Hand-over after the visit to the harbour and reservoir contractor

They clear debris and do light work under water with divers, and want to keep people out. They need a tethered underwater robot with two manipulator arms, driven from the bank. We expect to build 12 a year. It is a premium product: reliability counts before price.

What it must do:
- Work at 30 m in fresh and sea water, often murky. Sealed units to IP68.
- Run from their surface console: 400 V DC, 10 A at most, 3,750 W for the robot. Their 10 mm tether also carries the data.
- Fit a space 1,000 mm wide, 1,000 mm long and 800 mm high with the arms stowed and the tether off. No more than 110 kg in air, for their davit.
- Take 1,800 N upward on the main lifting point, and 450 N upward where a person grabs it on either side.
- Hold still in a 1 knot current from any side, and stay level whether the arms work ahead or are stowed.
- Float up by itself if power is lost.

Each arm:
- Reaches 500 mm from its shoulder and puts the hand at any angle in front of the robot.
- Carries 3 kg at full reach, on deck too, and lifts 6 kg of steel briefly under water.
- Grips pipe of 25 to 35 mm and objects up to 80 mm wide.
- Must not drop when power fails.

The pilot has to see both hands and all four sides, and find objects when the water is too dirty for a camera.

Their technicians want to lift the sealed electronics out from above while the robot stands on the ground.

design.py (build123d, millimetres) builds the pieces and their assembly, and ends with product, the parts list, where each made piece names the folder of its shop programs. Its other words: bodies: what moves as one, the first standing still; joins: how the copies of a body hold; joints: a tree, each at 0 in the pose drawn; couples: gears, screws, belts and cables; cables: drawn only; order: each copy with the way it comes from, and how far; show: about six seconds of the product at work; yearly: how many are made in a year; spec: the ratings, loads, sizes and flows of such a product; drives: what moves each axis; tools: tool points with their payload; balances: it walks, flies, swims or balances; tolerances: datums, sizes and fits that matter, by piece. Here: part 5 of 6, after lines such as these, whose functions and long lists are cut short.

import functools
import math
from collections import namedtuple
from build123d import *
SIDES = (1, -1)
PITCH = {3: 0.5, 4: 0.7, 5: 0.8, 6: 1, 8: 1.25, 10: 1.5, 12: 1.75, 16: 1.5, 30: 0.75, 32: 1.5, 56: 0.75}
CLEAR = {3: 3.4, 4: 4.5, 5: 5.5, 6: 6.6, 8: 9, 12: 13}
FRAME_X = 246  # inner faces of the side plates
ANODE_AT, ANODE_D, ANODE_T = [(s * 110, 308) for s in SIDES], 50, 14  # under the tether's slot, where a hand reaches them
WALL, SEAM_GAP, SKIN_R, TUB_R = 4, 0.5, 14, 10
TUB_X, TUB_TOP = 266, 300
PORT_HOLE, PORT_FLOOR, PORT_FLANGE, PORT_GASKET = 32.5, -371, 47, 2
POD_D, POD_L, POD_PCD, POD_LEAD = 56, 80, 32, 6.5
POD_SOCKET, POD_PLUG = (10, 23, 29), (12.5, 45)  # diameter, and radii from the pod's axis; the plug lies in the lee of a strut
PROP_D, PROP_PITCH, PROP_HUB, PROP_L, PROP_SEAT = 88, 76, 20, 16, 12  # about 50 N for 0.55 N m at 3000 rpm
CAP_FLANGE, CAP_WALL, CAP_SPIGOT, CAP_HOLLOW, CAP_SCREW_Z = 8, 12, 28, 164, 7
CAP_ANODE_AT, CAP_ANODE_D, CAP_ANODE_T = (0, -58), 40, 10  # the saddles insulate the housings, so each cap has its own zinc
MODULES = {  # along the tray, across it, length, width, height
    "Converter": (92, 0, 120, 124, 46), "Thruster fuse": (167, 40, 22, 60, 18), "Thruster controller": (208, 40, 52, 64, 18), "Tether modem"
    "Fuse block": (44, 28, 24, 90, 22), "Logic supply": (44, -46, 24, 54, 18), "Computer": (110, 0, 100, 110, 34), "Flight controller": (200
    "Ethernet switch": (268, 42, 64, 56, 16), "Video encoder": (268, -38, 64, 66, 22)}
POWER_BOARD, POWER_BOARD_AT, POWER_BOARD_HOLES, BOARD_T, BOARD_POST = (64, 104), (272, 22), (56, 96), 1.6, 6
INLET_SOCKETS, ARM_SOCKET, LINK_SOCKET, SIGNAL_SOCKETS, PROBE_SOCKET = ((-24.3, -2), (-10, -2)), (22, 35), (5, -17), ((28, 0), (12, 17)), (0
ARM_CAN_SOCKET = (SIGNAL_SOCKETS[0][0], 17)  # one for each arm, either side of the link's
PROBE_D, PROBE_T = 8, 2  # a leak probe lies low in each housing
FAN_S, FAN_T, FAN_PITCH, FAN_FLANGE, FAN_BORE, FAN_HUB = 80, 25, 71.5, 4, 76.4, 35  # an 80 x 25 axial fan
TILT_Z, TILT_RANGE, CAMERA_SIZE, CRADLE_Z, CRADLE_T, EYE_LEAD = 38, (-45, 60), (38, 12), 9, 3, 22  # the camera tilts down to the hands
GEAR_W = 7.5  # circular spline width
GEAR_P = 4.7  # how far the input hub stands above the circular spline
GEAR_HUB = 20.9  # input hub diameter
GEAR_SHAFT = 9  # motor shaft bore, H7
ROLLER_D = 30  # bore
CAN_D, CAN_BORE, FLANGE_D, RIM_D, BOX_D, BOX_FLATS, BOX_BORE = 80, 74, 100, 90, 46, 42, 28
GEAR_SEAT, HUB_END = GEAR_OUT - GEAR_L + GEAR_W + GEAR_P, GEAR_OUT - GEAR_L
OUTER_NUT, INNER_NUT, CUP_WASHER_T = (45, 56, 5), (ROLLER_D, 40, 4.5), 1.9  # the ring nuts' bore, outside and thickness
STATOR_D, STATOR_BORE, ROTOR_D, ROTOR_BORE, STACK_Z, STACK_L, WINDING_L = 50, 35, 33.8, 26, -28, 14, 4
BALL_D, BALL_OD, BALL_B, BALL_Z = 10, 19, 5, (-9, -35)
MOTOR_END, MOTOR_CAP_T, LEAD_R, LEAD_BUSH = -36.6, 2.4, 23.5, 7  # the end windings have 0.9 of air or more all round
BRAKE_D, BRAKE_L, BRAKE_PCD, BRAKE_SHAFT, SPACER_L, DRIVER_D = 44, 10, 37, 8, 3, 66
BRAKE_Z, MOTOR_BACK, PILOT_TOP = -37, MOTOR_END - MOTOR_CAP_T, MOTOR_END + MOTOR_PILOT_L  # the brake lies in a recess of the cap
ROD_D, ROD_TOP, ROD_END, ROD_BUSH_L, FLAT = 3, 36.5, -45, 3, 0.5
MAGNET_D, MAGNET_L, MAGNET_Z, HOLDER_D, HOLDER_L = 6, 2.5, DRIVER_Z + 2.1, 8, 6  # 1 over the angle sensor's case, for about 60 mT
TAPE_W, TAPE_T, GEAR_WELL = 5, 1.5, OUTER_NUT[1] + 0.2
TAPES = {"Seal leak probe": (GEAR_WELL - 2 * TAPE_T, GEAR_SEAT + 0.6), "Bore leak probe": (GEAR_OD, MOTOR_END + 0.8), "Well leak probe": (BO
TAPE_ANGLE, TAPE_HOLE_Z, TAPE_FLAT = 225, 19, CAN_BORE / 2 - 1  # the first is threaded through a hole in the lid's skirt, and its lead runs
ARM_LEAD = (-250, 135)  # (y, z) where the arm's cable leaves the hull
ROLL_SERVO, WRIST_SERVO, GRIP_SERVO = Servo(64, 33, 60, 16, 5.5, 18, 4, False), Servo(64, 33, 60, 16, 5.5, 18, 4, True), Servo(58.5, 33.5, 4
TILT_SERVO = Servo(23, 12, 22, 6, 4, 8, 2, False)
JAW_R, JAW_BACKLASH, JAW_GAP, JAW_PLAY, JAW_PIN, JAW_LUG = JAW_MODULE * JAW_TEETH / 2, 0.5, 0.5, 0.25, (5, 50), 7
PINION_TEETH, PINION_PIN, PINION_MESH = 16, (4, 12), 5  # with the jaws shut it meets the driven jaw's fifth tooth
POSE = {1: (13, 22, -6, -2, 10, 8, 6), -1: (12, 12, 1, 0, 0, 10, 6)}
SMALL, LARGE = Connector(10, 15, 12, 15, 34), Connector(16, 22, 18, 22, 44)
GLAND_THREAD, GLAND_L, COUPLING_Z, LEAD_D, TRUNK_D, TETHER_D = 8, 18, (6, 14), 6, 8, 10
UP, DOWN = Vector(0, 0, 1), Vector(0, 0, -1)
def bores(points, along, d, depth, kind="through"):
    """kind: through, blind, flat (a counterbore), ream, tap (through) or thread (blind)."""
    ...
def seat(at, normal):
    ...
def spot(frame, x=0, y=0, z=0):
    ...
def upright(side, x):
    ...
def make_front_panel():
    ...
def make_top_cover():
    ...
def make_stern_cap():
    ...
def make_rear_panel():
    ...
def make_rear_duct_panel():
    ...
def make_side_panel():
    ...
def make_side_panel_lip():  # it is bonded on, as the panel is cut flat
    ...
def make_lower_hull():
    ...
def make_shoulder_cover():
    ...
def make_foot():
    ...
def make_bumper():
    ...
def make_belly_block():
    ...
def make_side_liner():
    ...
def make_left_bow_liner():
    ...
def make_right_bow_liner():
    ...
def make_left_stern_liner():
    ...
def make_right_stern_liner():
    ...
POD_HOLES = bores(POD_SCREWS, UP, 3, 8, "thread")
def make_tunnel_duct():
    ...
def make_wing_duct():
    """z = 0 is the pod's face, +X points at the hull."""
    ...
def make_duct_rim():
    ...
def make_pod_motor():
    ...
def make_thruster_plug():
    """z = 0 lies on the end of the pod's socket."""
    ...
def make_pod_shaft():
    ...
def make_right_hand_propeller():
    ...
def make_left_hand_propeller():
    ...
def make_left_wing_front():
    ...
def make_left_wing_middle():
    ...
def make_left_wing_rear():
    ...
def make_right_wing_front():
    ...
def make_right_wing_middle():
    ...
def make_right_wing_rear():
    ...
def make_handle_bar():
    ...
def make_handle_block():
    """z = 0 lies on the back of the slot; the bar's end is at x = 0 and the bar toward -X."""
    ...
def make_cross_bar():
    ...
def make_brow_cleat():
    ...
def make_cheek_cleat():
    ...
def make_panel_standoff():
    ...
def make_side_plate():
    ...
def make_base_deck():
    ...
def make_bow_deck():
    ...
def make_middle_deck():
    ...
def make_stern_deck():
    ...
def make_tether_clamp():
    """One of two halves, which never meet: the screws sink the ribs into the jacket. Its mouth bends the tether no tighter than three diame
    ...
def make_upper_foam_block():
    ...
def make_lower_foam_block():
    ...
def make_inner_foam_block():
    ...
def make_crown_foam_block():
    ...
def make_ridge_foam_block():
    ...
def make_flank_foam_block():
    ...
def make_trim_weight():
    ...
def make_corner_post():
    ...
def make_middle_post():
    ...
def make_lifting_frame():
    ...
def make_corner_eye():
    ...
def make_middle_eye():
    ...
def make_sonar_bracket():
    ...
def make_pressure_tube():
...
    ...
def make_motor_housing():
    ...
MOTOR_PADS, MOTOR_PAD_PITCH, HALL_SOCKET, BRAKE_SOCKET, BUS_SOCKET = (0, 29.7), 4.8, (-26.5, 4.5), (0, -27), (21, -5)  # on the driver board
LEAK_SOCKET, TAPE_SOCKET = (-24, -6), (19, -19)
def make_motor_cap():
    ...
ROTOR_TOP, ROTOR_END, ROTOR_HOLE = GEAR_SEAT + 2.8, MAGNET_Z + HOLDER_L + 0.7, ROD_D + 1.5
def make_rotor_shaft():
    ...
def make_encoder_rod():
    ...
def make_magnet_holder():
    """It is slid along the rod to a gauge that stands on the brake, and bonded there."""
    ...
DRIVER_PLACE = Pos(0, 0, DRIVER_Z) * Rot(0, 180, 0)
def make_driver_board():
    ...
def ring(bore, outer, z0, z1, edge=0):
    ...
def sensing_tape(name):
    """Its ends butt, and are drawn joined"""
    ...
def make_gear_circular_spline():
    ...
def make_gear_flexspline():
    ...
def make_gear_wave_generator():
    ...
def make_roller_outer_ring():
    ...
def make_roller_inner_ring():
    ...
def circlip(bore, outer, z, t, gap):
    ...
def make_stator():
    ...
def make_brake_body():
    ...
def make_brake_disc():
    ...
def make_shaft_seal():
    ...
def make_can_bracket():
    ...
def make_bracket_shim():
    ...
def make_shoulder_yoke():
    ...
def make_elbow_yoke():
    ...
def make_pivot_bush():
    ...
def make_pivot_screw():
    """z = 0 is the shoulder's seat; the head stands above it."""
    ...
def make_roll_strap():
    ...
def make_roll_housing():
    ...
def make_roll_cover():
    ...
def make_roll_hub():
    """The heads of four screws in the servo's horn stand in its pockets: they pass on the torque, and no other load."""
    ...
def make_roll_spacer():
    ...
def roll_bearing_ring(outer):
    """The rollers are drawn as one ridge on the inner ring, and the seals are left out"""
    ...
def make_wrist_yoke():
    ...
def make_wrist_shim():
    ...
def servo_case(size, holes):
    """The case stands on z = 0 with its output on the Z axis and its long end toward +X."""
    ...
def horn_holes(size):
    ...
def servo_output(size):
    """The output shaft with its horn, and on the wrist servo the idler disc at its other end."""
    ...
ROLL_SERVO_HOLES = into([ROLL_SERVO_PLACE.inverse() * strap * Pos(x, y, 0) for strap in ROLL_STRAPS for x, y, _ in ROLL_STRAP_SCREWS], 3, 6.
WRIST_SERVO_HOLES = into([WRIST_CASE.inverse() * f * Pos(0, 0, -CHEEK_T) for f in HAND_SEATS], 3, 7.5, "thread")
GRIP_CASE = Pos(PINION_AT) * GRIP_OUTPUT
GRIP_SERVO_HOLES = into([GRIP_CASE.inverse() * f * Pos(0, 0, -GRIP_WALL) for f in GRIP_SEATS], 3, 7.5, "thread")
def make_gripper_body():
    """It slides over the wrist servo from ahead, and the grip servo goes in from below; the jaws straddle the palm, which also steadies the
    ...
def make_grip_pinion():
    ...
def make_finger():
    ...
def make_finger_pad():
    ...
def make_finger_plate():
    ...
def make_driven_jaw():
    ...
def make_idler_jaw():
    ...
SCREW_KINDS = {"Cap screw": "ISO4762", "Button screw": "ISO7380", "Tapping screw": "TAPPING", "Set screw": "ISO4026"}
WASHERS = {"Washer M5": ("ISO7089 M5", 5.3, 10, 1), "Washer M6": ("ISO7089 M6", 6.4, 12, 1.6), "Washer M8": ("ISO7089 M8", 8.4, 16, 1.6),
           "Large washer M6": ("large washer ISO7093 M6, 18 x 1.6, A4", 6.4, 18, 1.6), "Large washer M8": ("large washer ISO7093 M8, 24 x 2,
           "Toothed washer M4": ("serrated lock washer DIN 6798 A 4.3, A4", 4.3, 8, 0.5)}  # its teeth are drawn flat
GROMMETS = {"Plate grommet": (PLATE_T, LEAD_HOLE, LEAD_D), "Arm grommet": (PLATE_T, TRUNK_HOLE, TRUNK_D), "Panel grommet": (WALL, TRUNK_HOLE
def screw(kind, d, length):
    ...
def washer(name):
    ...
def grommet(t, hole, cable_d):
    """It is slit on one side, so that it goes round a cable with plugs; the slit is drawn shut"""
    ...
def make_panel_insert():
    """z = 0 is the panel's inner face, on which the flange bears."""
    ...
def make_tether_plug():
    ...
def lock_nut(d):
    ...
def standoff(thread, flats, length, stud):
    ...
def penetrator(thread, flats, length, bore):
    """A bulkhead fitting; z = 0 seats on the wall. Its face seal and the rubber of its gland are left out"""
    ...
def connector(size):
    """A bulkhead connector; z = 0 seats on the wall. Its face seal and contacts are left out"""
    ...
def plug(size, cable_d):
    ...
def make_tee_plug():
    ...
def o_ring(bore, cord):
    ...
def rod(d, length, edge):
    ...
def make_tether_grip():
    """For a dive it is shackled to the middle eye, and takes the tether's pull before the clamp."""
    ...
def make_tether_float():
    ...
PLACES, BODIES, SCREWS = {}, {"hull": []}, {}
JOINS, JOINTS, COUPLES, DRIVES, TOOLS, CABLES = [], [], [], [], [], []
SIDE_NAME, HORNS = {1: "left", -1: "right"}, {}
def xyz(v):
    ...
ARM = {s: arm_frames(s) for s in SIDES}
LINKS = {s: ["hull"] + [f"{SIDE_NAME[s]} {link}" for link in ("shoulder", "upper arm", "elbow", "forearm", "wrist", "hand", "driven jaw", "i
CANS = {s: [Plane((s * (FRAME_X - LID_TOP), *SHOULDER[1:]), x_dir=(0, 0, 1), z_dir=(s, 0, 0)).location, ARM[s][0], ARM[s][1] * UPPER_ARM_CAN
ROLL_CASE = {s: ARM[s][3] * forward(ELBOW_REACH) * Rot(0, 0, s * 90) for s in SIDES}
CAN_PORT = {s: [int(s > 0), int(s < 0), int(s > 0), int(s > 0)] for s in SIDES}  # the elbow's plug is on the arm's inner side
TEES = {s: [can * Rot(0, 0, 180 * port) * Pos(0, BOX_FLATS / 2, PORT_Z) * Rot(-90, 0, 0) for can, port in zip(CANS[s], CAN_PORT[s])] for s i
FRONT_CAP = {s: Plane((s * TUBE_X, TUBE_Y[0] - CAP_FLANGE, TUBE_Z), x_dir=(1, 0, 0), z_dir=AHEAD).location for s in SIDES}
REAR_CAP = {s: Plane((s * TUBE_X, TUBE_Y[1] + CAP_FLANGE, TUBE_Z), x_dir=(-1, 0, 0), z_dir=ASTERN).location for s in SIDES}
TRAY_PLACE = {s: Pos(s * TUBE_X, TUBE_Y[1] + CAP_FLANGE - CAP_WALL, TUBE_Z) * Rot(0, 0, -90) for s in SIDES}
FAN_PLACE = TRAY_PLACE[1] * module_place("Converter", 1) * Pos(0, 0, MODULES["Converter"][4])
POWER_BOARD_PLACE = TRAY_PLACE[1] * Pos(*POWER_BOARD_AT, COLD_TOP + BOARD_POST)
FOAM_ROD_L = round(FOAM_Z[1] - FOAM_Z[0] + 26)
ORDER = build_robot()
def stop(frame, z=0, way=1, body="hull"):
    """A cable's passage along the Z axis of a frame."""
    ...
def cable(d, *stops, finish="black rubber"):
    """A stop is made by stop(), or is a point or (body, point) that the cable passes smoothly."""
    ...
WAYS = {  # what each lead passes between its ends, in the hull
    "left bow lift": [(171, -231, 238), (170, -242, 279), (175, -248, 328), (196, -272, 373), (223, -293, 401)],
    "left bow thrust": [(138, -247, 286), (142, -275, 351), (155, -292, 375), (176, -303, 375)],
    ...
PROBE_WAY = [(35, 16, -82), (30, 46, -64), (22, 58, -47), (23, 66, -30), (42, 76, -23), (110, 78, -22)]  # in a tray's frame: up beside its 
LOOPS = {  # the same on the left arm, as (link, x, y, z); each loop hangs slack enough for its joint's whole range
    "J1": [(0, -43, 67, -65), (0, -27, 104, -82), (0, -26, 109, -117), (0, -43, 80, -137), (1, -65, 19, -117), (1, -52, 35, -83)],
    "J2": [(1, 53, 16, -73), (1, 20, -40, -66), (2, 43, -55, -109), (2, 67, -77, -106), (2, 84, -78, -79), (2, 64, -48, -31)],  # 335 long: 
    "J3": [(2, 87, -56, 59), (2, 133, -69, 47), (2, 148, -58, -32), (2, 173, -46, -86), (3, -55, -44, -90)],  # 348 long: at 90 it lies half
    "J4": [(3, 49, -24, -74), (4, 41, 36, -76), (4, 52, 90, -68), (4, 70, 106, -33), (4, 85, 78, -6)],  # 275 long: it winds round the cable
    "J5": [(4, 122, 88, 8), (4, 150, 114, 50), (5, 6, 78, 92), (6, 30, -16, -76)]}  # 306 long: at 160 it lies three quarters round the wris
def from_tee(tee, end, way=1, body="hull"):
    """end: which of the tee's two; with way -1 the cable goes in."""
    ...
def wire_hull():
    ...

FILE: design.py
def terminal(s, unit, side=1, x=0, y=0):
    """Where a lead goes down into the lid of a unit."""
    return stop(TRAY_PLACE[s] * module_place(unit, side) * Pos(x, y, MODULES[unit][4]), 0, -1)


def turned_round(end):
    return [*end[:2], [-c for c in end[2]]]


def tail(port):
    """A connector's leads, until they are clear of the cap's wall."""
    return [stop(port, z, -1) for z in (-GLAND_THREAD, -CAP_WALL)]


def jumper(d, start, end, **how):
    """A lead that arches between two terminals."""
    a, b = Vector(start[1]), Vector(end[1])
    cable(d, turned_round(start), xyz((a + b) / 2 + UP * (min((b - a).length / 2, 8 * d) + abs(a.Z - b.Z) / 2)), end, **how)

def wire_power_housing():
    front, rear = ([caps[1] * f for f in CAP_PORTS] for caps in (FRONT_CAP, REAR_CAP))
    tray, converter = TRAY_PLACE[1], TRAY_PLACE[1] * module_place("Converter", 1)
    length, _, height = MODULES["Converter"][2:]

    def socket(x, y):
        return stop(POWER_BOARD_PLACE * Pos(x, y, BOARD_T + 10), 0, -1)

    def over(y, z, *xs):
        return [xyz(spot(tray, x, y, z)) for x in xs]

    def output(y):
        return stop(converter * seat((length / 2, y, height - 5), (1, 0, 0)))

    for k, (bow, stern) in enumerate(zip(front[1:5], rear[4:0:-1])):  # three phases of 1.5 mm2
        side, y = (1 if k < 2 else -1), 12 - 24 * (k % 2)
        cable(5, *tail(bow), terminal(1, "Thruster controller", side, 20, y))
        cable(5, *tail(stern), *over(side * (56 if k in (0, 3) else 22), 44 if k in (0, 3) else 58, 90), *over(side * 40 + y, 36, 170), terminal(1, "Thruster controller", side, 6, y))
    for side in SIDES:  # 10 mm2 to each controller, the plus by its fuse
        jumper(6, terminal(1, "Converter", 1, 18, side * 56), terminal(1, "Thruster fuse", side, 2, side * 22), finish="red rubber")
        jumper(6, terminal(1, "Thruster fuse", side, -2, -side * 12), terminal(1, "Thruster controller", side, 12, side * 27), finish="red rubber")
        jumper(6, terminal(1, "Converter", 1, 46, side * 16), terminal(1, "Thruster controller", side, -10, -side * 24))
        jumper(2, socket(SIGNAL_SOCKETS[1][0] + side, SIGNAL_SOCKETS[1][1]), terminal(1, "Thruster controller", side, 23, -side * 2))
    for k, colour, inlet in zip(SIDES, ("red rubber", "black rubber"), INLET_SOCKETS):
        cable(3, *tail(REAR_CAP[1] * Pos(3 * k, -2, 0)), stop(converter * seat((-length / 2, -6 * k, height - 13), (-1, 0, 0)), 0, -1), finish=colour)
        cable(5, output(3.6 * k), *over(3.6 * k + 4, 10 - 4 * k, 222), socket(*inlet), finish=colour)
        for port, side in zip((front[0], front[5]), SIDES):
            cable(3.5, *tail(port * Pos(0, -2 * k, 0)), *over(60 if side > 0 else -44, 4 + 4 * k, 316 - 2 * k), socket(ARM_SOCKET[0] - 3.6 * k, side * ARM_SOCKET[1]), finish=colour)
    for port, side, way in ((front[0], 1, over(46, 0, 314)), (front[5], -1, over(-48, -16, 322) + over(-26, -12, 318) + over(0, 0, 306))):  # each arm's CAN pair
        cable(2, *tail(port * Pos(-4 * side, 0, 0)), *way, socket(ARM_CAN_SOCKET[0], side * ARM_CAN_SOCKET[1]), finish="#3060c0 plastic")
    for port, side, d, end in ((rear[0], -1, 4, socket(*LINK_SOCKET)), (rear[5], 1, 3, socket(*SIGNAL_SOCKETS[0]))):
        cable(d, *tail(port), *over(side * 70, -6, 36), *over(side * 72, 20, 110), *over(side * 48, 36, 240), end)
    cable(3, *tail(rear[0] * Pos(0, -4, 0)), *over(-72, -14, 36), *over(-80, 6, 110), *over(-76, 18, 230), *over(-62, 6, 274), terminal(1, "Tether modem", 1, 10))
    cable(3, stop(converter * Pos(-54, -50, height)), *over(-58, 32, 62), *over(-68, 44, 200), terminal(1, "Tether modem", 1, -18))
    cable(1.5, stop(FAN_PLACE * seat((FAN_S / 2, 9, FAN_T / 2), (1, 0, 0))), terminal(1, "Converter", 1, 54, 9))
    lugs = [caps[1] * EARTH_SEAT * seat((12, 0, 2.5), (1, 0, 0)) for caps in (REAR_CAP, FRONT_CAP)]
    cable(2.5, *tail(REAR_CAP[1] * Pos(0, 3, 0)), *[xyz(spot(REAR_CAP[1], *p)) for p in ((2, 15, -38), (-12, 24, -37), (-14, 24, -22))], stop(lugs[0], 0, -1), finish="#6ab02a plastic")
    cable(2.5, stop(lugs[0]), xyz(spot(lugs[0], z=16) + Vector(0, -18, 22)), *over(0, 76, 90, 250), xyz(spot(lugs[1], z=16) + Vector(0, 18, 22)), stop(lugs[1], 0, -1), finish="#6ab02a plastic")
    cable(1.2, stop(REAR_CAP[1] * PROBE_SEAT, PROBE_T), *[xyz(spot(tray, *p)) for p in PROBE_WAY], *over(78, -14, 200), *over(50, 0, 255), socket(*PROBE_SOCKET))


def wire_control_housing():
    front, rear = ([caps[-1] * f for f in CAP_PORTS] for caps in (FRONT_CAP, REAR_CAP))

    def unit(name, x=0, y=0):
        return terminal(-1, name, 1, x, y)

    def over(x, y, z):
        return xyz(spot(TRAY_PLACE[-1], x, y, z))

    cable(4, *tail(rear[5]), over(26, 58, -6), unit("Fuse block", 6, 32))
    cable(3, *tail(rear[5] * Pos(0, 4, 0)), over(40, 62, 2), over(130, 64, 6), over(225, 60, -4), unit("Ethernet switch", -8, 22))
    cable(3, *tail(rear[0]), over(50, -58, 4), unit("Computer", -30, -44))
    cable(2, *tail(REAR_CAP[-1]), over(130, 4, 14), unit("Flight controller", -14, 4))
    cable(1.2, stop(REAR_CAP[-1] * PROBE_SEAT, PROBE_T), *[over(*p) for p in PROBE_WAY], over(170, 66, -14), unit("Flight controller", -14, 34))
    for k, port in enumerate(rear[2:5]):
        cable(3, *tail(port), over(200, 18 * k - 38, 36), unit("Video encoder", -22, 14 * k - 14))
    for k, end in ((0, unit("Ethernet switch", 20, 14)), (1, unit("Video encoder", 8, 24)), (2, unit("Flight controller", 14, 16)), (3, unit("Flight controller", 14, -16))):
        cable(3, *tail(front[k]), *[over(312, 58, -6)] * (k == 0), end)
    cable(3, *tail(front[5]), over(312, -58, 0), unit("Video encoder", 20, -16))
    for k, y, end in ((0, 52, unit("Fuse block", 0, 8)), (5, -52, unit("Flight controller", 14, -32))):  # the sonar's supply and the tilt servo's signal
        cable(2, *tail(front[k] * Pos(0, 3, 0)), over(312, y, 8), *[over(110, 44, 16)] * (k == 0), end)
    for y, end in ((-22, unit("Computer", -36, -12)), (-14, unit("Flight controller", -14, -8)), (-6, unit("Ethernet switch", -22, -16)), (-30, unit("Video encoder", -22, -26))):
        jumper(3, unit("Fuse block", 0, y), end)
    for x, colour in ((-8, "red rubber"), (-4, "black rubber")):  # 24 V to the logic supply, and 5 V back, each a pair
        jumper(3, unit("Fuse block", x, -38), unit("Logic supply", x, 2), finish=colour)
    for y, end in ((-20, unit("Flight controller", -14, -22)), (46, unit("Ethernet switch", -22, 14)), (-46, unit("Video encoder", -8, -26))):
        jumper(3, unit("Computer", 36, y), end)


def wire_arm(s):
    frames, links, tees = [Pos(ARM[s][0].position) * Rot(0, 0, 180 * (s < 0)), *ARM[s]], LINKS[s], TEES[s]
    hand, hole = frames[6], upright(s, FRAME_X) * Pos(s * ARM_LEAD[0], ARM_LEAD[1], 0)

    def loop(name):
        return [(links[k], spot(frames[k], x, s * y, z)) for k, x, y, z in LOOPS[name]]

    roll = [ROLL_CASE[s] * seat((ROLL_SERVO.length - ROLL_SERVO.axis, 0, z), (1, 0, 0)) for z in (18, 48)]
    cable(TRUNK_D, from_tee(tees[0], s), *[(s * x, y, z) for x, y, z in WAYS["arm to flank"]], stop(hole, -2), stop(hole, TUB_X - FRAME_X + 2), *loop("J1"), from_tee(tees[1], -s, -1, links[1]))
    cable(TRUNK_D, from_tee(tees[1], s, 1, links[1]), *loop("J2"), from_tee(tees[2], -s, -1, links[2]))
    cable(TRUNK_D, from_tee(tees[2], s, 1, links[2]), *loop("J3"), from_tee(tees[3], s, -1, links[3]))
    cable(LEAD_D, from_tee(tees[3], -s, 1, links[3]), *loop("J4"), stop(roll[0], 0, -1, links[4]))
    cable(4, stop(roll[1], 0, 1, links[4]), *loop("J5"), stop(hand * seat((36, 0, -WRIST_SERVO.height / 2), DOWN), 0, -1, links[6]))
    cable(3, stop(hand * seat((30, -WRIST_SERVO.width / 2, -18), (0, -1, 0)), 0, 1, links[6]), (links[6], spot(hand, 29, -44, 2)), (links[6], spot(hand, 28, -58, 48)),
          stop(hand * GRIP_CASE * seat((GRIP_SERVO.length - GRIP_SERVO.axis, 0, GRIP_SERVO.height / 2), (1, 0, 0)), 0, -1, links[6]))
    for can, body, port in zip(CANS[s], links, CAN_PORT[s]):  # the motor's leads are soldered to the board; the others are plugged
        board, lead = can * DRIVER_PLACE, can * Pos(-0.8, LEAD_R, 0)
        cable(3, stop(lead, STACK_Z - WINDING_L, -1, body), stop(lead, BRAKE_Z, -1, body), stop(board * Pos(*MOTOR_PADS), 0, 1, body), finish="red rubber")
        cable(1.2, stop(lead * Pos(2.4, 0, 0), STACK_Z - WINDING_L, -1, body), stop(lead * Pos(2.4, 0, 0), BRAKE_Z, -1, body), (body, spot(board, -19, 18, -8)),
              stop(board * Pos(*HALL_SOCKET), -3, 1, body))
        cable(1.5, stop(can * seat((0, -BRAKE_D / 2, BRAKE_Z - 4), (0, -1, 0)), 0, 1, body), stop(board * Pos(*BRAKE_SOCKET), -3, 1, body))
        for k, colour in zip((1, 0, -1), ("red rubber", "black rubber", "#3060c0 plastic")):  # plus and minus of 1 mm2, and the CAN pair
            socket = board * seat((BUS_SOCKET[0] - 4, BUS_SOCKET[1] + 4 * k, BOARD_T + 1.2), (1, 0, 0))
            cable(2, stop(can * Pos(2.2 * k, 0, 0) * BOX_PORTS[port], -GLAND_THREAD, -1, body), (body, spot(board, -2.2 * k, 1.5 * k - 1, 14)), stop(socket, -5, 1, body), stop(socket, 0, 1, body), finish=colour)
        socket = board * seat((LEAK_SOCKET[0] + 3, LEAK_SOCKET[1], BOARD_T + 1.5), (-1, 0, 0))
        (seal, seal_z), (bore, bore_z), (well, well_z) = [((d + TAPE_T) / 2, z) for d, z in TAPES.values()]
        cable(1, stop(can * Pos(well, 0, well_z + TAPE_W), 0, 1, body), stop(socket, -5, 1, body), stop(socket, 0, 1, body))
        side, gap = can * Rot(0, 0, TAPE_ANGLE), (TAPE_FLAT + CAN_BORE / 2) / 2  # the other two share a lead
        cable(0.8, stop(side * Pos(seal, 0, seal_z + TAPE_W), 0, 1, body), stop(side * seat((GEAR_WELL / 2 + 3, 0, TAPE_HOLE_Z + 1), (1, 0, 0)), 0, 1, body),
              *[stop(side * Pos(gap, 0, z), 0, -1, body) for z in (TAPE_HOLE_Z - 2.5, SKIRT_END)], stop(side * Pos(bore, 0, bore_z + TAPE_W), 0, -1, body))
        cable(0.8, *[stop(side * Pos(bore, 0, z), 0, -1, body) for z in (bore_z, MOTOR_BACK + 1)], (body, spot(side, DRIVER_D / 2 - 2, 0, MOTOR_BACK - 2.5)), stop(board * Pos(*TAPE_SOCKET), -3, 1, body))


wire_hull()
wire_power_housing()
wire_control_housing()
for side in SIDES:
    wire_arm(side)


# ---------------------------------------------------------------- parts list
YELLOW, BLUE, BLACK = "#f0a800 paint", "#1c5fae paint", "#161618 plastic"
ANODISED, BLACK_ANODISED, GUNMETAL = "aluminium", "#1a1a1c anodised aluminium", "#3b3837 anodised aluminium"
PLATE_ALLOY, SHEET_ALLOY, STAINLESS = "aluminium 6061-T6", "aluminium 5052-H32", "stainless steel 316"
MADE = {  # material and finish
    "Base deck": (PLATE_ALLOY, ANODISED),
    "Side plate": (PLATE_ALLOY, ANODISED),
    "Bow deck": (PLATE_ALLOY, ANODISED),
    "Middle deck": (PLATE_ALLOY, ANODISED),
    "Stern deck": (PLATE_ALLOY, ANODISED),
    "Panel standoff": (PLATE_ALLOY, ANODISED),
    "Tether clamp": ("PA12", BLACK),
    "Cross bar": (PLATE_ALLOY, ANODISED),
    "Brow cleat": (PLATE_ALLOY, ANODISED),
    "Cheek cleat": (PLATE_ALLOY, ANODISED),
    "Nose plate": (PLATE_ALLOY, BLACK_ANODISED),
    "Lower hull": ("ABS", BLUE),
    "Front panel": ("ABS", YELLOW),
    "Top cover": ("ABS", YELLOW),
    "Stern cap": ("ABS", YELLOW),
    "Rear panel": ("ABS", YELLOW),
    "Side panel": ("ABS", YELLOW),
    "Side panel lip": ("PA12", YELLOW),
    "Rear duct panel": ("ABS", YELLOW),
    "Shoulder cover": ("ABS", BLUE),
    "Foot": ("acetal (POM)", "black plastic"),
    "Bumper": ("acetal (POM)", "black plastic"),
    "Belly block": ("foam", "#e4dfcb plastic"),
    "Trim weight": (STAINLESS, "stainless steel"),
    "Upper foam block": ("foam", "#d8cfa8 plastic"),
    "Lower foam block": ("foam", "#d8cfa8 plastic"),
    "Inner foam block": ("foam", "#d8cfa8 plastic"),
    "Crown foam block": ("foam", "#d8cfa8 plastic"),
    "Ridge foam block": ("foam", "#d8cfa8 plastic"),
    "Flank foam block": ("foam", "#d8cfa8 plastic"),
    "Side liner": ("PA12", YELLOW),
    "Left bow liner": ("PA12", YELLOW),
    "Right bow liner": ("PA12", YELLOW),
    "Left stern liner": ("PA12", YELLOW),
    "Right stern liner": ("PA12", YELLOW),
    "Tunnel duct": ("PA12", BLACK),
    "Wing duct": ("PA12", "#9a9c9e paint"),
    "Duct rim": ("PA12", "#9a9c9e paint"),
    "Right-hand propeller": ("PA12", BLACK),
    "Left-hand propeller": ("PA12", BLACK),
    "Left wing front": ("PA12", BLUE),
    "Left wing middle": ("PA12", BLUE),
    "Left wing rear": ("PA12", BLUE),
    "Right wing front": ("PA12", BLUE),
    "Right wing middle": ("PA12", BLUE),
    "Right wing rear": ("PA12", BLUE),
    "Handle bar": (STAINLESS, "stainless steel"),
    "Handle block": ("PA12", BLACK),
    "Corner post": (PLATE_ALLOY, ANODISED),
    "Middle post": (PLATE_ALLOY, ANODISED),
    "Lifting frame": (PLATE_ALLOY, ANODISED),
    "Saddle": ("HDPE", "black plastic"),
    "Saddle strap": ("HDPE", "black plastic"),
    "Pressure tube": (PLATE_ALLOY, BLACK_ANODISED),
    "End cap": (PLATE_ALLOY, BLACK_ANODISED),
    "Power tray": (PLATE_ALLOY, "aluminium"),
    "Control tray": (SHEET_ALLOY, "aluminium"),
    "Power board": ("FR4", "green plastic"),
    "Sonar bracket": (SHEET_ALLOY, BLACK_ANODISED),
    "Camera housing": (PLATE_ALLOY, BLACK_ANODISED),
    "Dome ring": (PLATE_ALLOY, BLACK_ANODISED),
    "Camera carrier": ("PA12", BLACK),
    "Camera cradle": ("PA12", BLACK),
    "Joint can": (PLATE_ALLOY, GUNMETAL),
    "Output lid": (PLATE_ALLOY, GUNMETAL),
    "Base lid": (PLATE_ALLOY, GUNMETAL),
    "Output shaft": (STAINLESS, "stainless steel"),
    "Outer ring nut": ("stainless steel 303", "stainless steel"),
    "Inner ring nut": ("stainless steel 303", "stainless steel"),
    "Cup washer": (STAINLESS, "stainless steel"),
    "Horn": (STAINLESS, "stainless steel"),
    "Horn washer": (STAINLESS, "stainless steel"),
    "Motor housing": (PLATE_ALLOY, "aluminium"),
    "Motor cap": (PLATE_ALLOY, "aluminium"),
    "Rotor shaft": ("stainless steel 303", "stainless steel"),
    "Encoder rod": (STAINLESS, "stainless steel"),
    "Magnet holder": (PLATE_ALLOY, "aluminium"),
    "Driver board": ("FR4", "green plastic"),
    "Can bracket": (SHEET_ALLOY, BLACK_ANODISED),
    "Bracket shim": (SHEET_ALLOY, BLACK_ANODISED),
    "Shoulder yoke": (SHEET_ALLOY, BLACK_ANODISED),
    "Elbow yoke": (SHEET_ALLOY, BLACK_ANODISED),
    "Wrist yoke": (SHEET_ALLOY, BLACK_ANODISED),
    "Wrist shim": (SHEET_ALLOY, BLACK_ANODISED),
    "Gripper body": ("PA12", BLACK),
    "Driven jaw": (PLATE_ALLOY, BLACK_ANODISED),
    "Idler jaw": (PLATE_ALLOY, BLACK_ANODISED),
    "Finger": ("PA12", BLACK),
    "Finger plate": (PLATE_ALLOY, BLACK_ANODISED),
    "Finger pad": ("rubber NBR", "black rubber"),
    "Grip pinion": (STAINLESS, "stainless steel"),
    "Roll strap": (PLATE_ALLOY, BLACK_ANODISED),
    "Roll housing": (PLATE_ALLOY, BLACK_ANODISED),
    "Roll cover": (SHEET_ALLOY, BLACK_ANODISED),
    "Roll hub": (PLATE_ALLOY, ANODISED),
    "Roll spacer": (PLATE_ALLOY, ANODISED),
    "Tray ring": ("PA12", BLACK),
    "Tray runner": ("PA12", BLACK),
}


def female(holes):
    return [{"male": False, "d": h.d, "pitch": PITCH[h.d], "from": xyz(h.at), "to": xyz(h.at + h.along * h.depth)} for h in holes if h.kind in ("tap", "thread")]


def male(d, z0, z1):
    return [{"male": True, "d": d, "pitch": PITCH[d], "from": [0, 0, z0], "to": [0, 0, z1]}]


def coupling(is_male, d, start, end):
    return [{"male": is_male, "d": d, "pitch": 1, "from": xyz(start), "to": xyz(end)}]


def socket_threads(size):
    return male(size.thread, 0, -GLAND_THREAD) + coupling(True, size.coupling, *[UP * z for z in COUPLING_Z])


def wet_plug(name, grams, size):
    return bought(f"{name}, with locking sleeve M{size.coupling} x 1", "PA6", "black plastic", grams, coupling(False, size.coupling, *[UP * z for z in COUPLING_Z]))


def bought(name, material, finish, grams, threads=None, **words):
    return {"bought": name, "material": material, "finish": finish, "grams": grams, **({"threads": threads} if threads else {}), **words}


def stainless(name, grams, threads=None, **words):
    return bought(name, STAINLESS, "stainless steel", grams, threads, **words)


def cased(name, grams, threads=None, finish=BLACK_ANODISED):
    return bought(name, PLATE_ALLOY, finish, grams, threads)


def steel(name, grams, threads=None, **words):
    return bought(name, "bearing steel 100Cr6", "steel", grams, threads, **words)


POD = "sealed brushless thruster motor 56 x 80, 24 V, 250 W, 3000 rpm, with wet-mate socket"
GEAR = "strain wave reducer, cup component set 20, 120 to 1, 40 N m"
MOTOR = "frameless brushless motor kit 50 x 14, 24 V, 0.42 N m, with Hall sensors in the windings"
ROLLER = "crossed roller bearing 30 x 55 x 10, split outer ring, 8.36 kN"
BRAKE = "slim spring-applied brake 0.5 N m, 24 V, bore 8, 44 x 10"
CAMERA, LAMP, PORT = "board camera 38 x 38, 1080p, 5 V, with lens", "underwater LED lamp 24 V 15 W, 1500 lm", "underwater surround camera, M32 body, 5 V, with wet-mate plug"
FAN = "axial fan 80 x 80 x 25, 24 V, 64 m3/h"
IMAGER = "multibeam imaging sonar 750 kHz to 1.2 MHz, 130 x 20 degrees, 24 V"
WRIST_ROLLER = "crossed roller bearing 25 x 41 x 8, stainless, sealed both sides, 2.8 kN"
SERVOS = {"Roll servo": ("waterproof bus servo 24 V, 3.5 N m continuous, 12 at stall", 300, ROLL_SERVO, ROLL_SERVO_HOLES),
          "Wrist servo": ("waterproof bus servo 24 V, 3.5 N m continuous, 12 at stall, with idler disc", 300, WRIST_SERVO, WRIST_SERVO_HOLES),
          "Grip servo": ("waterproof bus servo 24 V, 2.5 N m continuous, 10 at stall, set to 4.7 at most, with CAN terminator", 220, GRIP_SERVO, GRIP_SERVO_HOLES),
          "Tilt servo": ("micro servo 5 V, 0.15 N m, 0.3 peak, metal case", 16, TILT_SERVO, TILT_SERVO_HOLES)}
FUSES = {"Thruster fuse": ("bolt-down fuse 80 A, 32 V, in its holder", 45), "Fuse block": ("eight-way blade fuse block, with a bank for 24 V and one for 5 V", 70)}
UNITS = {"Converter": ("DC-DC converter module 400 V to 24 V, 3600 W, 96%, isolated, with baseplate and fins, fused, with over-temperature cut-out", 1600),
         "Thruster controller": ("four-channel brushless speed controller 24 V, 4 x 20 A, enable input, CAN with switched terminator", 110),
         "Tether modem": ("power-line Ethernet modem, 400 V coupler", 45), "Computer": ("fanless single-board computer 24 V 15 W, Ethernet, three terminated CAN ports and four digital inputs and outputs of 5 V", 420),
         "Flight controller": ("ROV autopilot with inertial sensor, compass, leak input, servo output and two lamp outputs", 75), "Ethernet switch": ("five-port Ethernet switch 5 V, 0.3 A", 60),
         "Video encoder": ("five-channel video encoder 5 V, 1.5 A", 110), "Logic supply": ("DC-DC converter module 24 V to 5 V, 8 A, 93%, with baseplate, short-circuit proof", 50)}
GLAND = male(10, 0, -GLAND_THREAD), male(16, 0, -GLAND_THREAD)
PIECES = {name: {"folder": name.lower().replace(" ", "_").replace("-", "_"), "material": material, "finish": finish} for name, (material, finish) in MADE.items()}
PIECES["Output lid"]["threads"] = female(OUTPUT_LID_HOLES + bores([(0, 0, LID_THREAD_END)], UP, OUTER_NUT[1], LID_RELIEF[2] - LID_THREAD_END, "tap"))
PIECES["Outer ring nut"]["threads"] = male(OUTER_NUT[1], 0, OUTER_NUT[2])
PIECES["Output shaft"]["threads"] = female(OUTPUT_SHAFT_HOLES) + male(ROLLER_D, SHAFT_RELIEF[2], SHAFT_THREAD_END)
PIECES["Inner ring nut"]["threads"] = female(bores([(0, 0, 0)], UP, ROLLER_D, INNER_NUT[2], "tap"))
PIECES |= {
    "Thruster motor": cased(POD, 420, female(POD_HOLES) + coupling(True, POD_SOCKET[0], *[(r, 0, POD_LEAD) for r in POD_SOCKET[1:]]), "#101012 paint"),
    "Thruster shaft": stainless(POD, 18, male(5, -PROP_SEAT - PROP_L + 0.5, -PROP_SEAT - PROP_L - 8)),
    "Corner eye": stainless("lifting eye bolt M8, A4", 55, male(8, 0, -17.6)), "Middle eye": stainless("lifting eye bolt M12, A4, rated for 340 kg", 160, male(12, 0, -26.4)),
    **{name: cased(label, grams, female(module_holes(name)), "aluminium") for name, (label, grams) in UNITS.items()},
    **{name: bought(label, "PA6-GF30", "black plastic", grams, female(module_holes(name))) for name, (label, grams) in FUSES.items()},
    "Dome": bought("acrylic dome port 82 x 3 with flange", "acrylic", "clear", 40),
    "Bow camera": cased(CAMERA, 30, female(CAMERA_HOLES) + [{"male": False, "d": 12, "pitch": 0.5, "from": [0, 0, CAMERA_SIZE[1]], "to": [0, 0, CAMERA_SIZE[1] - 7]}], "#d8d8d8 paint"),
    "Bow camera lens": cased(CAMERA, 8, [{"male": True, "d": 12, "pitch": 0.5, "from": [0, 0, 0], "to": [0, 0, -6]}]),  # S-mount, M12 x 0.5
    "Lamp": cased(LAMP, 120, female(LAMP_HOLES)), "Lamp reflector": cased(LAMP, 6, finish="chrome"),
    "Surround camera": cased(PORT, 65, male(32, 0, -PORT_L), "#55585c paint"), "Surround camera lens": bought(PORT, "glass", "#0c1420 plastic", 6),
    "Camera gasket": bought("flat rubber washer 32.5 x 47 x 2", "rubber CR", "black rubber", 2.4),
    "Camera nut": cased("slotted ring nut M32 x 1.5", 9, female(bores([(0, 0, 0)], UP, 32, 6, "tap"))),
    "Sonar": cased(IMAGER, 970, female(SONAR_HOLES)), "Sonar array frame": cased(IMAGER, 10, finish="#5f93cf paint"),
    "Circular spline": bought(GEAR, "cast iron", "grey steel", 130), "Flexspline": bought(GEAR, "alloy steel", "bright steel", 56),
    "Wave generator": steel(GEAR, 84, female([h for way in (Vector(1, 0, 0), Vector(0, -1, 0)) for h in bores([way * GEAR_SHAFT / 2 + UP * (GEAR_W + GEAR_P / 2)], way, 3, (GEAR_HUB - GEAR_SHAFT) / 2, "tap")])),
    "Roller bearing outer ring": steel(ROLLER, 70.7), "Roller bearing inner ring": steel(ROLLER, 49.3),
    **{f"Roll bearing {race} ring": bought(WRIST_ROLLER, "stainless steel 440C", "stainless steel", grams) for race, grams in (("outer", 25), ("inner", 23))},
    "Motor bearing outer ring": {"bought": "BEARING 6800"}, "Motor bearing inner ring": {"bought": "BEARING 6800"},
    "Motor stator": bought(MOTOR, "copper", "copper", 114), "Motor rotor": steel(MOTOR, 49), "Brake": steel(BRAKE, 85), "Brake disc": steel(BRAKE, 10),
    "Encoder magnet": bought("disc magnet 6 x 2.5, magnetised across, neodymium N35", "neodymium", "nickel", 0.5),
    "Board spacer": bought("round spacer 3.2 x 6 x 3", PLATE_ALLOY, "aluminium", 0.2), "Rod bush": bought("plain polymer bush 3 x 4.5 x 3", "acetal (POM)", "#c9c3a5 plastic", 0.04),
    "Leak probe": bought("leak probe, two contacts in a sponge 8 x 2, self-adhesive, with lead and plug", "FR4", "#3060c0 plastic", 0.2),
    **{name: bought(f"water-sensing tape {TAPE_W} x {TAPE_T}, two wires, self-adhesive, {math.pi * (d + TAPE_T):.0f} long, with lead", "PA6", "#3060c0 plastic", round(0.024 * d, 1))
       for name, (d, _) in TAPES.items()},
    "Rotor circlip": bought("shaft circlip DIN 471 9 x 1, groove 8.6 x 1.1", "stainless spring steel 301", "stainless steel", 0.3, flexible=True),
    "Lead bush": bought("insulating sleeve 7 x 6 x 3.6", "PTFE", "white plastic", 0.1),
    "Shaft seal": bought("rotary shaft seal 17 x 30 x 7, for 5 bar, stainless spring, nbr", "rubber NBR", "black rubber", 6),
    "Horn key": stainless("parallel key DIN 6885 A 4 x 4 x 16, A4", 1.9), "Lid dowel": stainless("pull dowel DIN 7979 4 m6 x 12, A4", 1.1),
    "Horn dowel": stainless("grooved pin ISO 8740 4 x 10, A4", 1),  # its ridges are drawn plain
    "Pivot bush": bought("flanged polymer bush 6 x 8 x 6", "acetal (POM)", "#c9c3a5 plastic", 0.3),
    "Pivot screw, thread lock": stainless("shoulder screw 6 x 12, M5 x 6, A4", 6, male(5, 0, -6)),
    **{name: cased(label, grams, female(holes)) for name, (label, grams, _, holes) in SERVOS.items()},
    **{name + " output": cased(label, 3 if size is TILT_SERVO else 10, female(horn_holes(size)), "aluminium") for name, (label, _, size, _) in SERVOS.items()},
    **{name: {"bought": size, "material": "rubber NBR"} for name, size in (("Can O-ring", "ORING 70.5x2"), ("Cap O-ring", "ORING 186.6x3"), ("Dome O-ring", "ORING 80x2"))},
    "Penetrator": cased("cable penetrator M10 with face seal and compression gland for 6 mm cable", 8, GLAND[0]), "Blanking plug": cased("blanking plug M10 with face seal", 6, GLAND[0]),
    "Test plug": cased("vacuum test plug M10 with face seal", 6, GLAND[0]), "Vacuum port": cased("vacuum test port M16 with relief valve", 20, GLAND[1], "#b02020 paint"),
    "Small connector": cased("wet-mate bulkhead connector M10 with face seal and tails, four poles, 20 A", 10, socket_threads(SMALL)),
    "Large connector": cased("wet-mate bulkhead connector M16 with face seal and tails, two poles of 40 A and ten for signals", 24, socket_threads(LARGE)),
    "Tether connector": stainless("wet-mate bulkhead connector M16 with face seal and tails, 600 V 16 A, two poles and a leading earth", 55, socket_threads(LARGE)),
    "Small plug": wet_plug("moulded wet-mate plug, four poles, 20 A", 7, SMALL), "Large plug": wet_plug("moulded wet-mate plug, two poles of 40 A and ten for signals", 18, LARGE),
    "Tee plug": wet_plug("moulded wet-mate tee plug, four poles, 40 A through and 20 A branch", 11, SMALL), "Tether wet plug": wet_plug("moulded wet-mate plug, 600 V 16 A, two poles and earth", 20, LARGE),
    "Thruster plug": bought("moulded wet-mate plug, three poles, 20 A, with locking sleeve M10 x 1", "PA6", "black plastic", 4, coupling(False, POD_SOCKET[0], UP * (POD_SOCKET[1] - POD_SOCKET[2]), UP * 0)),
    "Depth sensor": stainless("depth and temperature sensor 10 bar, M16, 3.3 V", 40, GLAND[1]),
    "Fan frame": bought(FAN, "PBT-GF30", "black plastic", 43.5), "Fan rotor": bought(FAN, "PBT-GF30", "dark grey plastic", 30),  # its blades are drawn flat
    "Earth lug": bought("bare crimp ring terminal M4, 1.5-2.5 mm2", "copper", "tin", 0.7),
    "Heat pad": bought("thermal gap pad 20 x 22, 3 W/m K, self-adhesive, for a gap of 6", "silicone", "#7a8aa0 plastic", 7),
    "Anode": bought("zinc disc anode 50 x 14, bore 6.6", "zinc", "zinc", 190), "Cap anode": bought("zinc disc anode 40 x 10, bore 4.5", "zinc", "zinc", 88),
    "Board standoff": bought("brass board standoff M3 x 6, male-female", "brass C360", "brass", 1.3, male(3, 0, -6) + female(bores([(0, 0, BOARD_POST)], DOWN, 3, 5, "tap"))),
    "Insert M5": {"bought": "INSERT M5x8"}, "Panel insert": stainless("headed heat-set insert M4, knurled 5.6 x 4, head 8 x 2, A4", 1, female(bores([(0, 0, WALL)], DOWN, 4, WALL + 2, "tap"))),
    **{name: stainless(label, round(0.0063 * (outer ** 2 - bore ** 2) * t, 1)) for name, (label, bore, outer, t) in WASHERS.items()},
    "Flexspline screw, thread lock": {"bought": "ISO4762 M3x12 12.9", "material": "alloy steel 42CrMo4", "finish": "blackened steel"},
    **{name: bought(f"slit cable grommet for a {hole} hole in a wall of {t}, for {d} mm cable", "rubber CR", "black rubber", round(0.001 * hole ** 2 * (t + 4), 1)) for name, (t, hole, d) in GROMMETS.items()},
    "Tether plug": bought("tether plug for the surface console, 400 V 16 A, two poles and earth, with cord grip", "PA6", "black plastic", 70),
    **{name: {"bought": size, "material": STAINLESS, "finish": "stainless steel"} for name, size in (
        ("Foam rod", f"ROD M8x{FOAM_ROD_L}"), ("Jaw pin", f"ISO2338 {JAW_PIN[0]}x{JAW_PIN[1]}"), ("Pinion pin", f"ISO2338 {PINION_PIN[0]}x{PINION_PIN[1]}"),
        ("Lock nut M5", "ISO7040 M5"), ("Lock nut M8", "ISO7040 M8"),
        *[(name, f"{SCREW_KINDS[kind]} {name.split(',')[0].split()[-1]}") for name, (kind, _, _) in SCREWS.items()])},
    "Tether float": bought("tether float 28 x 40, bore 10", "foam", "#f0a020 plastic", 6),
    "Tether grip": bought("strain grip for a 10 mm aramid-braided tether, with two eyes, 3 kN", "PA6-GF30", "black plastic", 15),
}


def copies(name, piece):
    return [place * piece for place in PLACES[name]]


def both_arms(**angles):
    keys = ("J1", "J2", "J3", "J4", "J5", "J6", "grip")
    return {f"{SIDE_NAME[s]} {key}": angle - POSE[s][keys.index(key)] for s in SIDES for key, angle in angles.items()}


def fits(*seats):
    """The close sizes of a turned piece, each as (diameter, z, band)."""
    return {"general": "ISO 2768-fH", "features": [{"at": [-d / 2, 0, z], "size": band} for d, z, band in seats]}


def thrust(turns):
    return {d["joint"]: 360 * turns for d in DRIVES if d["joint"].endswith(("lift", "thrust"))}


if __name__ == "__main__":
    assembly = Compound(children=[
        *copies("Base deck", make_base_deck()),  # Base deck
        *copies("Side plate", make_side_plate()),  # Side plate
        *copies("Bow deck", make_bow_deck()),  # Bow deck
        *copies("Middle deck", make_middle_deck()),  # Middle deck
        *copies("Stern deck", make_stern_deck()),  # Stern deck
        *copies("Panel standoff", make_panel_standoff()),  # Panel standoff
        *copies("Tether clamp", make_tether_clamp()),  # Tether clamp
        *copies("Cross bar", make_cross_bar()),  # Cross bar
        *copies("Brow cleat", make_brow_cleat()),  # Brow cleat
        *copies("Cheek cleat", make_cheek_cleat()),  # Cheek cleat
        *copies("Nose plate", make_nose_plate()),  # Nose plate
        *copies("Lower hull", make_lower_hull()),  # Lower hull
        *copies("Front panel", make_front_panel()),  # Front panel
        *copies("Top cover", make_top_cover()),  # Top cover
        *copies("Stern cap", make_stern_cap()),  # Stern cap
        *copies("Rear panel", make_rear_panel()),  # Rear panel

        *copies("Side panel", make_side_panel()),  # Side panel
        *copies("Side panel lip", make_side_panel_lip()),  # Side panel lip
        *copies("Rear duct panel", make_rear_duct_panel()),  # Rear duct panel
        *copies("Shoulder cover", make_shoulder_cover()),  # Shoulder cover
        *copies("Foot", make_foot()),  # Foot
        *copies("Bumper", make_bumper()),  # Bumper
        *copies("Belly block", make_belly_block()),  # Belly block
        *copies("Trim weight", make_trim_weight()),  # Trim weight
        *copies("Upper foam block", make_upper_foam_block()),  # Upper foam block
        *copies("Lower foam block", make_lower_foam_block()),  # Lower foam block
        *copies("Inner foam block", make_inner_foam_block()),  # Inner foam block
        *copies("Crown foam block", make_crown_foam_block()),  # Crown foam block
        *copies("Ridge foam block", make_ridge_foam_block()),  # Ridge foam block
        *copies("Flank foam block", make_flank_foam_block()),  # Flank foam block
        *copies("Side liner", make_side_liner()),  # Side liner
        *copies("Left bow liner", make_left_bow_liner()),  # Left bow liner
        *copies("Right bow liner", make_right_bow_liner()),  # Right bow liner
        *copies("Left stern liner", make_left_stern_liner()),  # Left stern liner
        *copies("Right stern liner", make_right_stern_liner()),  # Right stern liner
        *copies("Tunnel duct", make_tunnel_duct()),  # Tunnel duct
        *copies("Wing duct", make_wing_duct()),  # Wing duct
        *copies("Duct rim", make_duct_rim()),  # Duct rim
        *copies("Right-hand propeller", make_right_hand_propeller()),  # Right-hand propeller
        *copies("Left-hand propeller", make_left_hand_propeller()),  # Left-hand propeller
        *copies("Left wing front", make_left_wing_front()),  # Left wing front
        *copies("Left wing middle", make_left_wing_middle()),  # Left wing middle
        *copies("Left wing rear", make_left_wing_rear()),  # Left wing rear
        *copies("Right wing front", make_right_wing_front()),  # Right wing front
        *copies("Right wing middle", make_right_wing_middle()),  # Right wing middle
        *copies("Right wing rear", make_right_wing_rear()),  # Right wing rear
        *copies("Handle bar", make_handle_bar()),  # Handle bar
        *copies("Handle block", make_handle_block()),  # Handle block
        *copies("Corner post", make_corner_post()),  # Corner post
        *copies("Middle post", make_middle_post()),  # Middle post
        *copies("Lifting frame", make_lifting_frame()),  # Lifting frame
        *copies("Saddle", make_saddle()),  # Saddle
        *copies("Saddle strap", make_saddle_strap()),  # Saddle strap
        *copies("Pressure tube", make_pressure_tube()),  # Pressure tube
        *copies("End cap", make_end_cap()),  # End cap
        *copies("Power tray", make_power_tray()),  # Power tray
        *copies("Control tray", make_control_tray()),  # Control tray
        *copies("Power board", make_power_board()),  # Power board
        *copies("Sonar bracket", make_sonar_bracket()),  # Sonar bracket
        *copies("Camera housing", make_camera_housing()),  # Camera housing
        *copies("Dome ring", make_dome_ring()),  # Dome ring
        *copies("Camera carrier", make_camera_carrier()),  # Camera carrier
        *copies("Camera cradle", make_camera_cradle()),  # Camera cradle
        *copies("Joint can", make_joint_can()),  # Joint can
        *copies("Output lid", make_output_lid()),  # Output lid
        *copies("Base lid", make_base_lid()),  # Base lid
        *copies("Output shaft", make_output_shaft()),  # Output shaft
        *copies("Outer ring nut", make_outer_ring_nut()),  # Outer ring nut
        *copies("Inner ring nut", make_inner_ring_nut()),  # Inner ring nut
        *copies("Cup washer", make_cup_washer()),  # Cup washer
        *copies("Horn", make_horn()),  # Horn
        *copies("Horn washer", make_horn_washer()),  # Horn washer
        *copies("Motor housing", make_motor_housing()),  # Motor housing
        *copies("Motor cap", make_motor_cap()),  # Motor cap
        *copies("Rotor shaft", make_rotor_shaft()),  # Rotor shaft
        *copies("Encoder rod", make_encoder_rod()),  # Encoder rod
        *copies("Magnet holder", make_magnet_holder()),  # Magnet holder
        *copies("Driver board", make_driver_board()),  # Driver board
        *copies("Can bracket", make_can_bracket()),  # Can bracket
        *copies("Bracket shim", make_bracket_shim()),  # Bracket shim
        *copies("Shoulder yoke", make_shoulder_yoke()),  # Shoulder yoke
        *copies("Elbow yoke", make_elbow_yoke()),  # Elbow yoke
        *copies("Wrist yoke", make_wrist_yoke()),  # Wrist yoke
        *copies("Wrist shim", make_wrist_shim()),  # Wrist shim
        *copies("Gripper body", make_gripper_body()),  # Gripper body
        *copies("Driven jaw", make_driven_jaw()),  # Driven jaw
        *copies("Idler jaw", make_idler_jaw()),  # Idler jaw
        *copies("Finger", make_finger()),  # Finger
        *copies("Finger plate", make_finger_plate()),  # Finger plate
        *copies("Finger pad", make_finger_pad()),  # Finger pad
        *copies("Grip pinion", make_grip_pinion()),  # Grip pinion
        *copies("Roll strap", make_roll_strap()),  # Roll strap
        *copies("Roll housing", make_roll_housing()),  # Roll housing
        *copies("Roll cover", make_roll_cover()),  # Roll cover
        *copies("Roll hub", make_roll_hub()),  # Roll hub
        *copies("Roll spacer", make_roll_spacer()),  # Roll spacer
        *copies("Tray ring", make_tray_ring()),  # Tray ring
        *copies("Tray runner", make_tray_runner()),  # Tray runner
        *copies("Thruster motor", make_pod_motor()),  # Thruster motor
        *copies("Thruster shaft", make_pod_shaft()),  # Thruster shaft
        *copies("Corner eye", make_corner_eye()),  # Corner eye
        *copies("Middle eye", make_middle_eye()),  # Middle eye
        *copies("Converter", module("Converter")),  # Converter
        *copies("Thruster fuse", module("Thruster fuse")),  # Thruster fuse
        *copies("Fuse block", module("Fuse block")),  # Fuse block
        *copies("Thruster controller", module("Thruster controller")),  # Thruster controller
        *copies("Tether modem", module("Tether modem")),  # Tether modem
        *copies("Computer", module("Computer")),  # Computer
        *copies("Flight controller", module("Flight controller")),  # Flight controller
        *copies("Ethernet switch", module("Ethernet switch")),  # Ethernet switch
        *copies("Video encoder", module("Video encoder")),  # Video encoder
        *copies("Logic supply", module("Logic supply")),  # Logic supply
        *copies("Dome", make_dome()),  # Dome
        *copies("Bow camera", make_bow_camera()),  # Bow camera
        *copies("Bow camera lens", make_bow_camera_lens()),  # Bow camera lens
        *copies("Lamp", make_lamp()),  # Lamp
        *copies("Lamp reflector", make_lamp_reflector()),  # Lamp reflector
        *copies("Surround camera", make_port_camera()),  # Surround camera
        *copies("Surround camera lens", make_port_lens()),  # Surround camera lens
        *copies("Camera gasket", ring(PORT_HOLE, PORT_FLANGE, 0, PORT_GASKET)),  # Camera gasket
        *copies("Camera nut", make_port_nut()),  # Camera nut
        *copies("Sonar", make_sonar()),  # Sonar
        *copies("Sonar array frame", make_sonar_array_frame()),  # Sonar array frame
        *copies("Circular spline", make_gear_circular_spline()),  # Circular spline
        *copies("Flexspline", make_gear_flexspline()),  # Flexspline
        *copies("Wave generator", make_gear_wave_generator()),  # Wave generator
        *copies("Roller bearing outer ring", make_roller_outer_ring()),  # Roller bearing outer ring
        *copies("Roller bearing inner ring", make_roller_inner_ring()),  # Roller bearing inner ring
        *copies("Motor bearing outer ring", ring(13.2, BALL_OD, 0, BALL_B, 0.3)),  # Motor bearing outer ring
        *copies("Motor bearing inner ring", ring(BALL_D, 12.9, 0, BALL_B, 0.3)),  # Motor bearing inner ring
        *copies("Motor stator", make_stator()),  # Motor stator
        *copies("Motor rotor", ring(ROTOR_BORE, ROTOR_D, STACK_Z, STACK_Z + STACK_L)),  # Motor rotor
        *copies("Brake", make_brake_body()),  # Brake
        *copies("Brake disc", make_brake_disc()),  # Brake disc
        *copies("Encoder magnet", rod(MAGNET_D, MAGNET_L, 0.15)),  # Encoder magnet
        *copies("Rod bush", ring(ROD_D + 0.06, ROTOR_HOLE, 0, ROD_BUSH_L)),  # Rod bush
        *copies("Leak probe", rod(PROBE_D, PROBE_T, 0.3)),  # Leak probe
        *copies("Seal leak probe", sensing_tape("Seal leak probe")),  # Seal leak probe
        *copies("Bore leak probe", sensing_tape("Bore leak probe")),  # Bore leak probe
        *copies("Well leak probe", sensing_tape("Well leak probe")),  # Well leak probe
        *copies("Board spacer", ring(3.2, 6, 0, SPACER_L)),  # Board spacer
        *copies("Rotor circlip", circlip(CLIP[0], 12, GEAR_SEAT, CLIP[1], 2)),  # Rotor circlip
        *copies("Lead bush", ring(LEAD_BUSH - 1, LEAD_BUSH, 0, PILOT_TOP - BRAKE_Z)),  # Lead bush
        *copies("Shaft seal", make_shaft_seal()),  # Shaft seal
        *copies("Horn key", make_horn_key()),  # Horn key
        *copies("Pivot bush", make_pivot_bush()),  # Pivot bush
        *copies("Horn dowel", rod(4, 10, 0.4)),  # Horn dowel
        *copies("Lid dowel", rod(4.01, 12, 0.4)),  # Lid dowel
        *copies("Pivot screw, thread lock", make_pivot_screw()),  # Pivot screw, thread lock
        *copies("Jaw pin", rod(*JAW_PIN, 0.5)),  # Jaw pin
        *copies("Pinion pin", rod(*PINION_PIN, 0.4)),  # Pinion pin
        *copies("Roll bearing outer ring", roll_bearing_ring(True)),  # Roll bearing outer ring
        *copies("Roll bearing inner ring", roll_bearing_ring(False)),  # Roll bearing inner ring
        *copies("Roll servo", servo_case(ROLL_SERVO, ROLL_SERVO_HOLES)),  # Roll servo
        *copies("Roll servo output", servo_output(ROLL_SERVO)),  # Roll servo output
        *copies("Wrist servo", servo_case(WRIST_SERVO, WRIST_SERVO_HOLES)),  # Wrist servo
        *copies("Wrist servo output", servo_output(WRIST_SERVO)),  # Wrist servo output
        *copies("Grip servo", servo_case(GRIP_SERVO, GRIP_SERVO_HOLES)),  # Grip servo
        *copies("Grip servo output", servo_output(GRIP_SERVO)),  # Grip servo output
        *copies("Tilt servo", servo_case(TILT_SERVO, TILT_SERVO_HOLES)),  # Tilt servo
        *copies("Tilt servo output", servo_output(TILT_SERVO)),  # Tilt servo output
        *copies("Can O-ring", o_ring(70.5, 2)),  # Can O-ring
        *copies("Cap O-ring", o_ring(186.6, 3)),  # Cap O-ring
        *copies("Dome O-ring", o_ring(DOME_SPIGOT, 2)),  # Dome O-ring
        *copies("Penetrator", penetrator(10, 15, GLAND_L, LEAD_D + 0.2)),  # Penetrator
        *copies("Blanking plug", penetrator(10, 15, 8, 0)),  # Blanking plug
        *copies("Test plug", penetrator(10, 15, 10, 0)),  # Test plug
        *copies("Small connector", connector(SMALL)),  # Small connector
        *copies("Large connector", connector(LARGE)),  # Large connector
        *copies("Tether connector", connector(LARGE)),  # Tether connector
        *copies("Small plug", plug(SMALL, LEAD_D)),  # Small plug
        *copies("Large plug", plug(LARGE, TRUNK_D)),  # Large plug
        *copies("Tether wet plug", plug(LARGE, TETHER_D)),  # Tether wet plug
        *copies("Tee plug", make_tee_plug()),  # Tee plug
        *copies("Thruster plug", make_thruster_plug()),  # Thruster plug
        *copies("Vacuum port", penetrator(16, 22, GLAND_L, 0)),  # Vacuum port
        *copies("Depth sensor", penetrator(16, 22, 12, 0)),  # Depth sensor
        *copies("Fan frame", make_fan_frame()),  # Fan frame
        *copies("Fan rotor", make_fan_rotor()),  # Fan rotor
        *copies("Earth lug", make_earth_lug()),  # Earth lug
        *copies("Anode", ring(CLEAR[6], ANODE_D, 0, ANODE_T, 1)),  # Anode
        *copies("Cap anode", ring(CLEAR[4], CAP_ANODE_D, 0, CAP_ANODE_T, 0.5)),  # Cap anode
        *copies("Board standoff", standoff(3, 5.5, BOARD_POST, 6)),  # Board standoff
        *copies("Heat pad", make_heat_pad()),  # Heat pad
        *copies("Panel insert", make_panel_insert()),  # Panel insert
        *copies("Insert M5", ring(5, 6, -8, 0)),  # Insert M5
        *copies("Foam rod", rod(8, -FOAM_ROD_L, 0.6)),  # Foam rod
        *copies("Washer M5", washer("Washer M5")),  # Washer M5
        *copies("Washer M6", washer("Washer M6")),  # Washer M6
        *copies("Washer M8", washer("Washer M8")),  # Washer M8
        *copies("Large washer M6", washer("Large washer M6")),  # Large washer M6
        *copies("Large washer M8", washer("Large washer M8")),  # Large washer M8
        *copies("Toothed washer M4", washer("Toothed washer M4")),  # Toothed washer M4
        *copies("Plate grommet", grommet(*GROMMETS["Plate grommet"])),  # Plate grommet
        *copies("Panel grommet", grommet(*GROMMETS["Panel grommet"])),  # Panel grommet
        *copies("Arm grommet", grommet(*GROMMETS["Arm grommet"])),  # Arm grommet
        *copies("Tether plug", make_tether_plug()),  # Tether plug
        *copies("Flexspline screw, thread lock", screw("Cap screw", 3, 12)),  # Flexspline screw, thread lock
        *copies("Lock nut M5", lock_nut(5)),  # Lock nut M5
        *copies("Lock nut M8", lock_nut(8)),  # Lock nut M8
        *copies("Tether grip", make_tether_grip()),  # Tether grip
        *copies("Tether float", make_tether_float()),  # Tether float
        *copies("Button screw M3x6, thread lock", screw("Button screw", 3, 6)),  # Button screw M3x6, thread lock
        *copies("Button screw M3x8, thread lock", screw("Button screw", 3, 8)),  # Button screw M3x8, thread lock
        *copies("Button screw M3x10, thread lock", screw("Button screw", 3, 10)),  # Button screw M3x10, thread lock
        *copies("Button screw M3x14, nylon patch", screw("Button screw", 3, 14)),  # Button screw M3x14, nylon patch
        *copies("Button screw M3x16, thread lock", screw("Button screw", 3, 16)),  # Button screw M3x16, thread lock
        *copies("Button screw M4x6, nylon patch", screw("Button screw", 4, 6)),  # Button screw M4x6, nylon patch
        *copies("Button screw M4x8, nylon patch", screw("Button screw", 4, 8)),  # Button screw M4x8, nylon patch
        *copies("Button screw M4x10, nylon patch", screw("Button screw", 4, 10)),  # Button screw M4x10, nylon patch
        *copies("Button screw M4x12", screw("Button screw", 4, 12)),  # Button screw M4x12
        *copies("Button screw M4x12, nylon patch", screw("Button screw", 4, 12)),  # Button screw M4x12, nylon patch
        *copies("Button screw M4x12, thread lock", screw("Button screw", 4, 12)),  # Button screw M4x12, thread lock
        *copies("Button screw M4x16, thread lock", screw("Button screw", 4, 16)),  # Button screw M4x16, thread lock
        *copies("Button screw M4x25, thread lock", screw("Button screw", 4, 25)),  # Button screw M4x25, thread lock
        *copies("Button screw M5x6, thread lock", screw("Button screw", 5, 6)),  # Button screw M5x6, thread lock
        *copies("Button screw M5x12, thread lock", screw("Button screw", 5, 12)),  # Button screw M5x12, thread lock
        *copies("Button screw M5x16, nylon patch", screw("Button screw", 5, 16)),  # Button screw M5x16, nylon patch
        *copies("Button screw M5x16, thread lock", screw("Button screw", 5, 16)),  # Button screw M5x16, thread lock
        *copies("Button screw M6x16, nylon patch", screw("Button screw", 6, 16)),  # Button screw M6x16, nylon patch
        *copies("Button screw M6x16, thread lock", screw("Button screw", 6, 16)),  # Button screw M6x16, thread lock
        *copies("Cap screw M3x5, thread lock", screw("Cap screw", 3, 5)),  # Cap screw M3x5, thread lock
        *copies("Cap screw M3x8, thread lock", screw("Cap screw", 3, 8)),  # Cap screw M3x8, thread lock
        *copies("Cap screw M3x10, thread lock", screw("Cap screw", 3, 10)),  # Cap screw M3x10, thread lock
        *copies("Cap screw M3x14, thread lock", screw("Cap screw", 3, 14)),  # Cap screw M3x14, thread lock
        *copies("Cap screw M3x18, thread lock", screw("Cap screw", 3, 18)),  # Cap screw M3x18, thread lock
        *copies("Cap screw M3x20, thread lock", screw("Cap screw", 3, 20)),  # Cap screw M3x20, thread lock
        *copies("Cap screw M3x50, thread lock", screw("Cap screw", 3, 50)),  # Cap screw M3x50, thread lock
        *copies("Cap screw M3x55, thread lock", screw("Cap screw", 3, 55)),  # Cap screw M3x55, thread lock
        *copies("Cap screw M4x8", screw("Cap screw", 4, 8)),  # Cap screw M4x8
        *copies("Cap screw M4x10", screw("Cap screw", 4, 10)),  # Cap screw M4x10
        *copies("Cap screw M4x10, thread lock", screw("Cap screw", 4, 10)),  # Cap screw M4x10, thread lock
        *copies("Cap screw M4x12, thread lock", screw("Cap screw", 4, 12)),  # Cap screw M4x12, thread lock
        *copies("Cap screw M4x14, thread lock", screw("Cap screw", 4, 14)),  # Cap screw M4x14, thread lock
        *copies("Cap screw M4x16", screw("Cap screw", 4, 16)),  # Cap screw M4x16
        *copies("Cap screw M4x16, thread lock", screw("Cap screw", 4, 16)),  # Cap screw M4x16, thread lock
        *copies("Cap screw M5x10, thread lock", screw("Cap screw", 5, 10)),  # Cap screw M5x10, thread lock
        *copies("Cap screw M5x12, thread lock", screw("Cap screw", 5, 12)),  # Cap screw M5x12, thread lock
        *copies("Cap screw M5x16, thread lock", screw("Cap screw", 5, 16)),  # Cap screw M5x16, thread lock
        *copies("Cap screw M5x20, thread lock", screw("Cap screw", 5, 20)),  # Cap screw M5x20, thread lock
        *copies("Cap screw M5x45", screw("Cap screw", 5, 45)),  # Cap screw M5x45
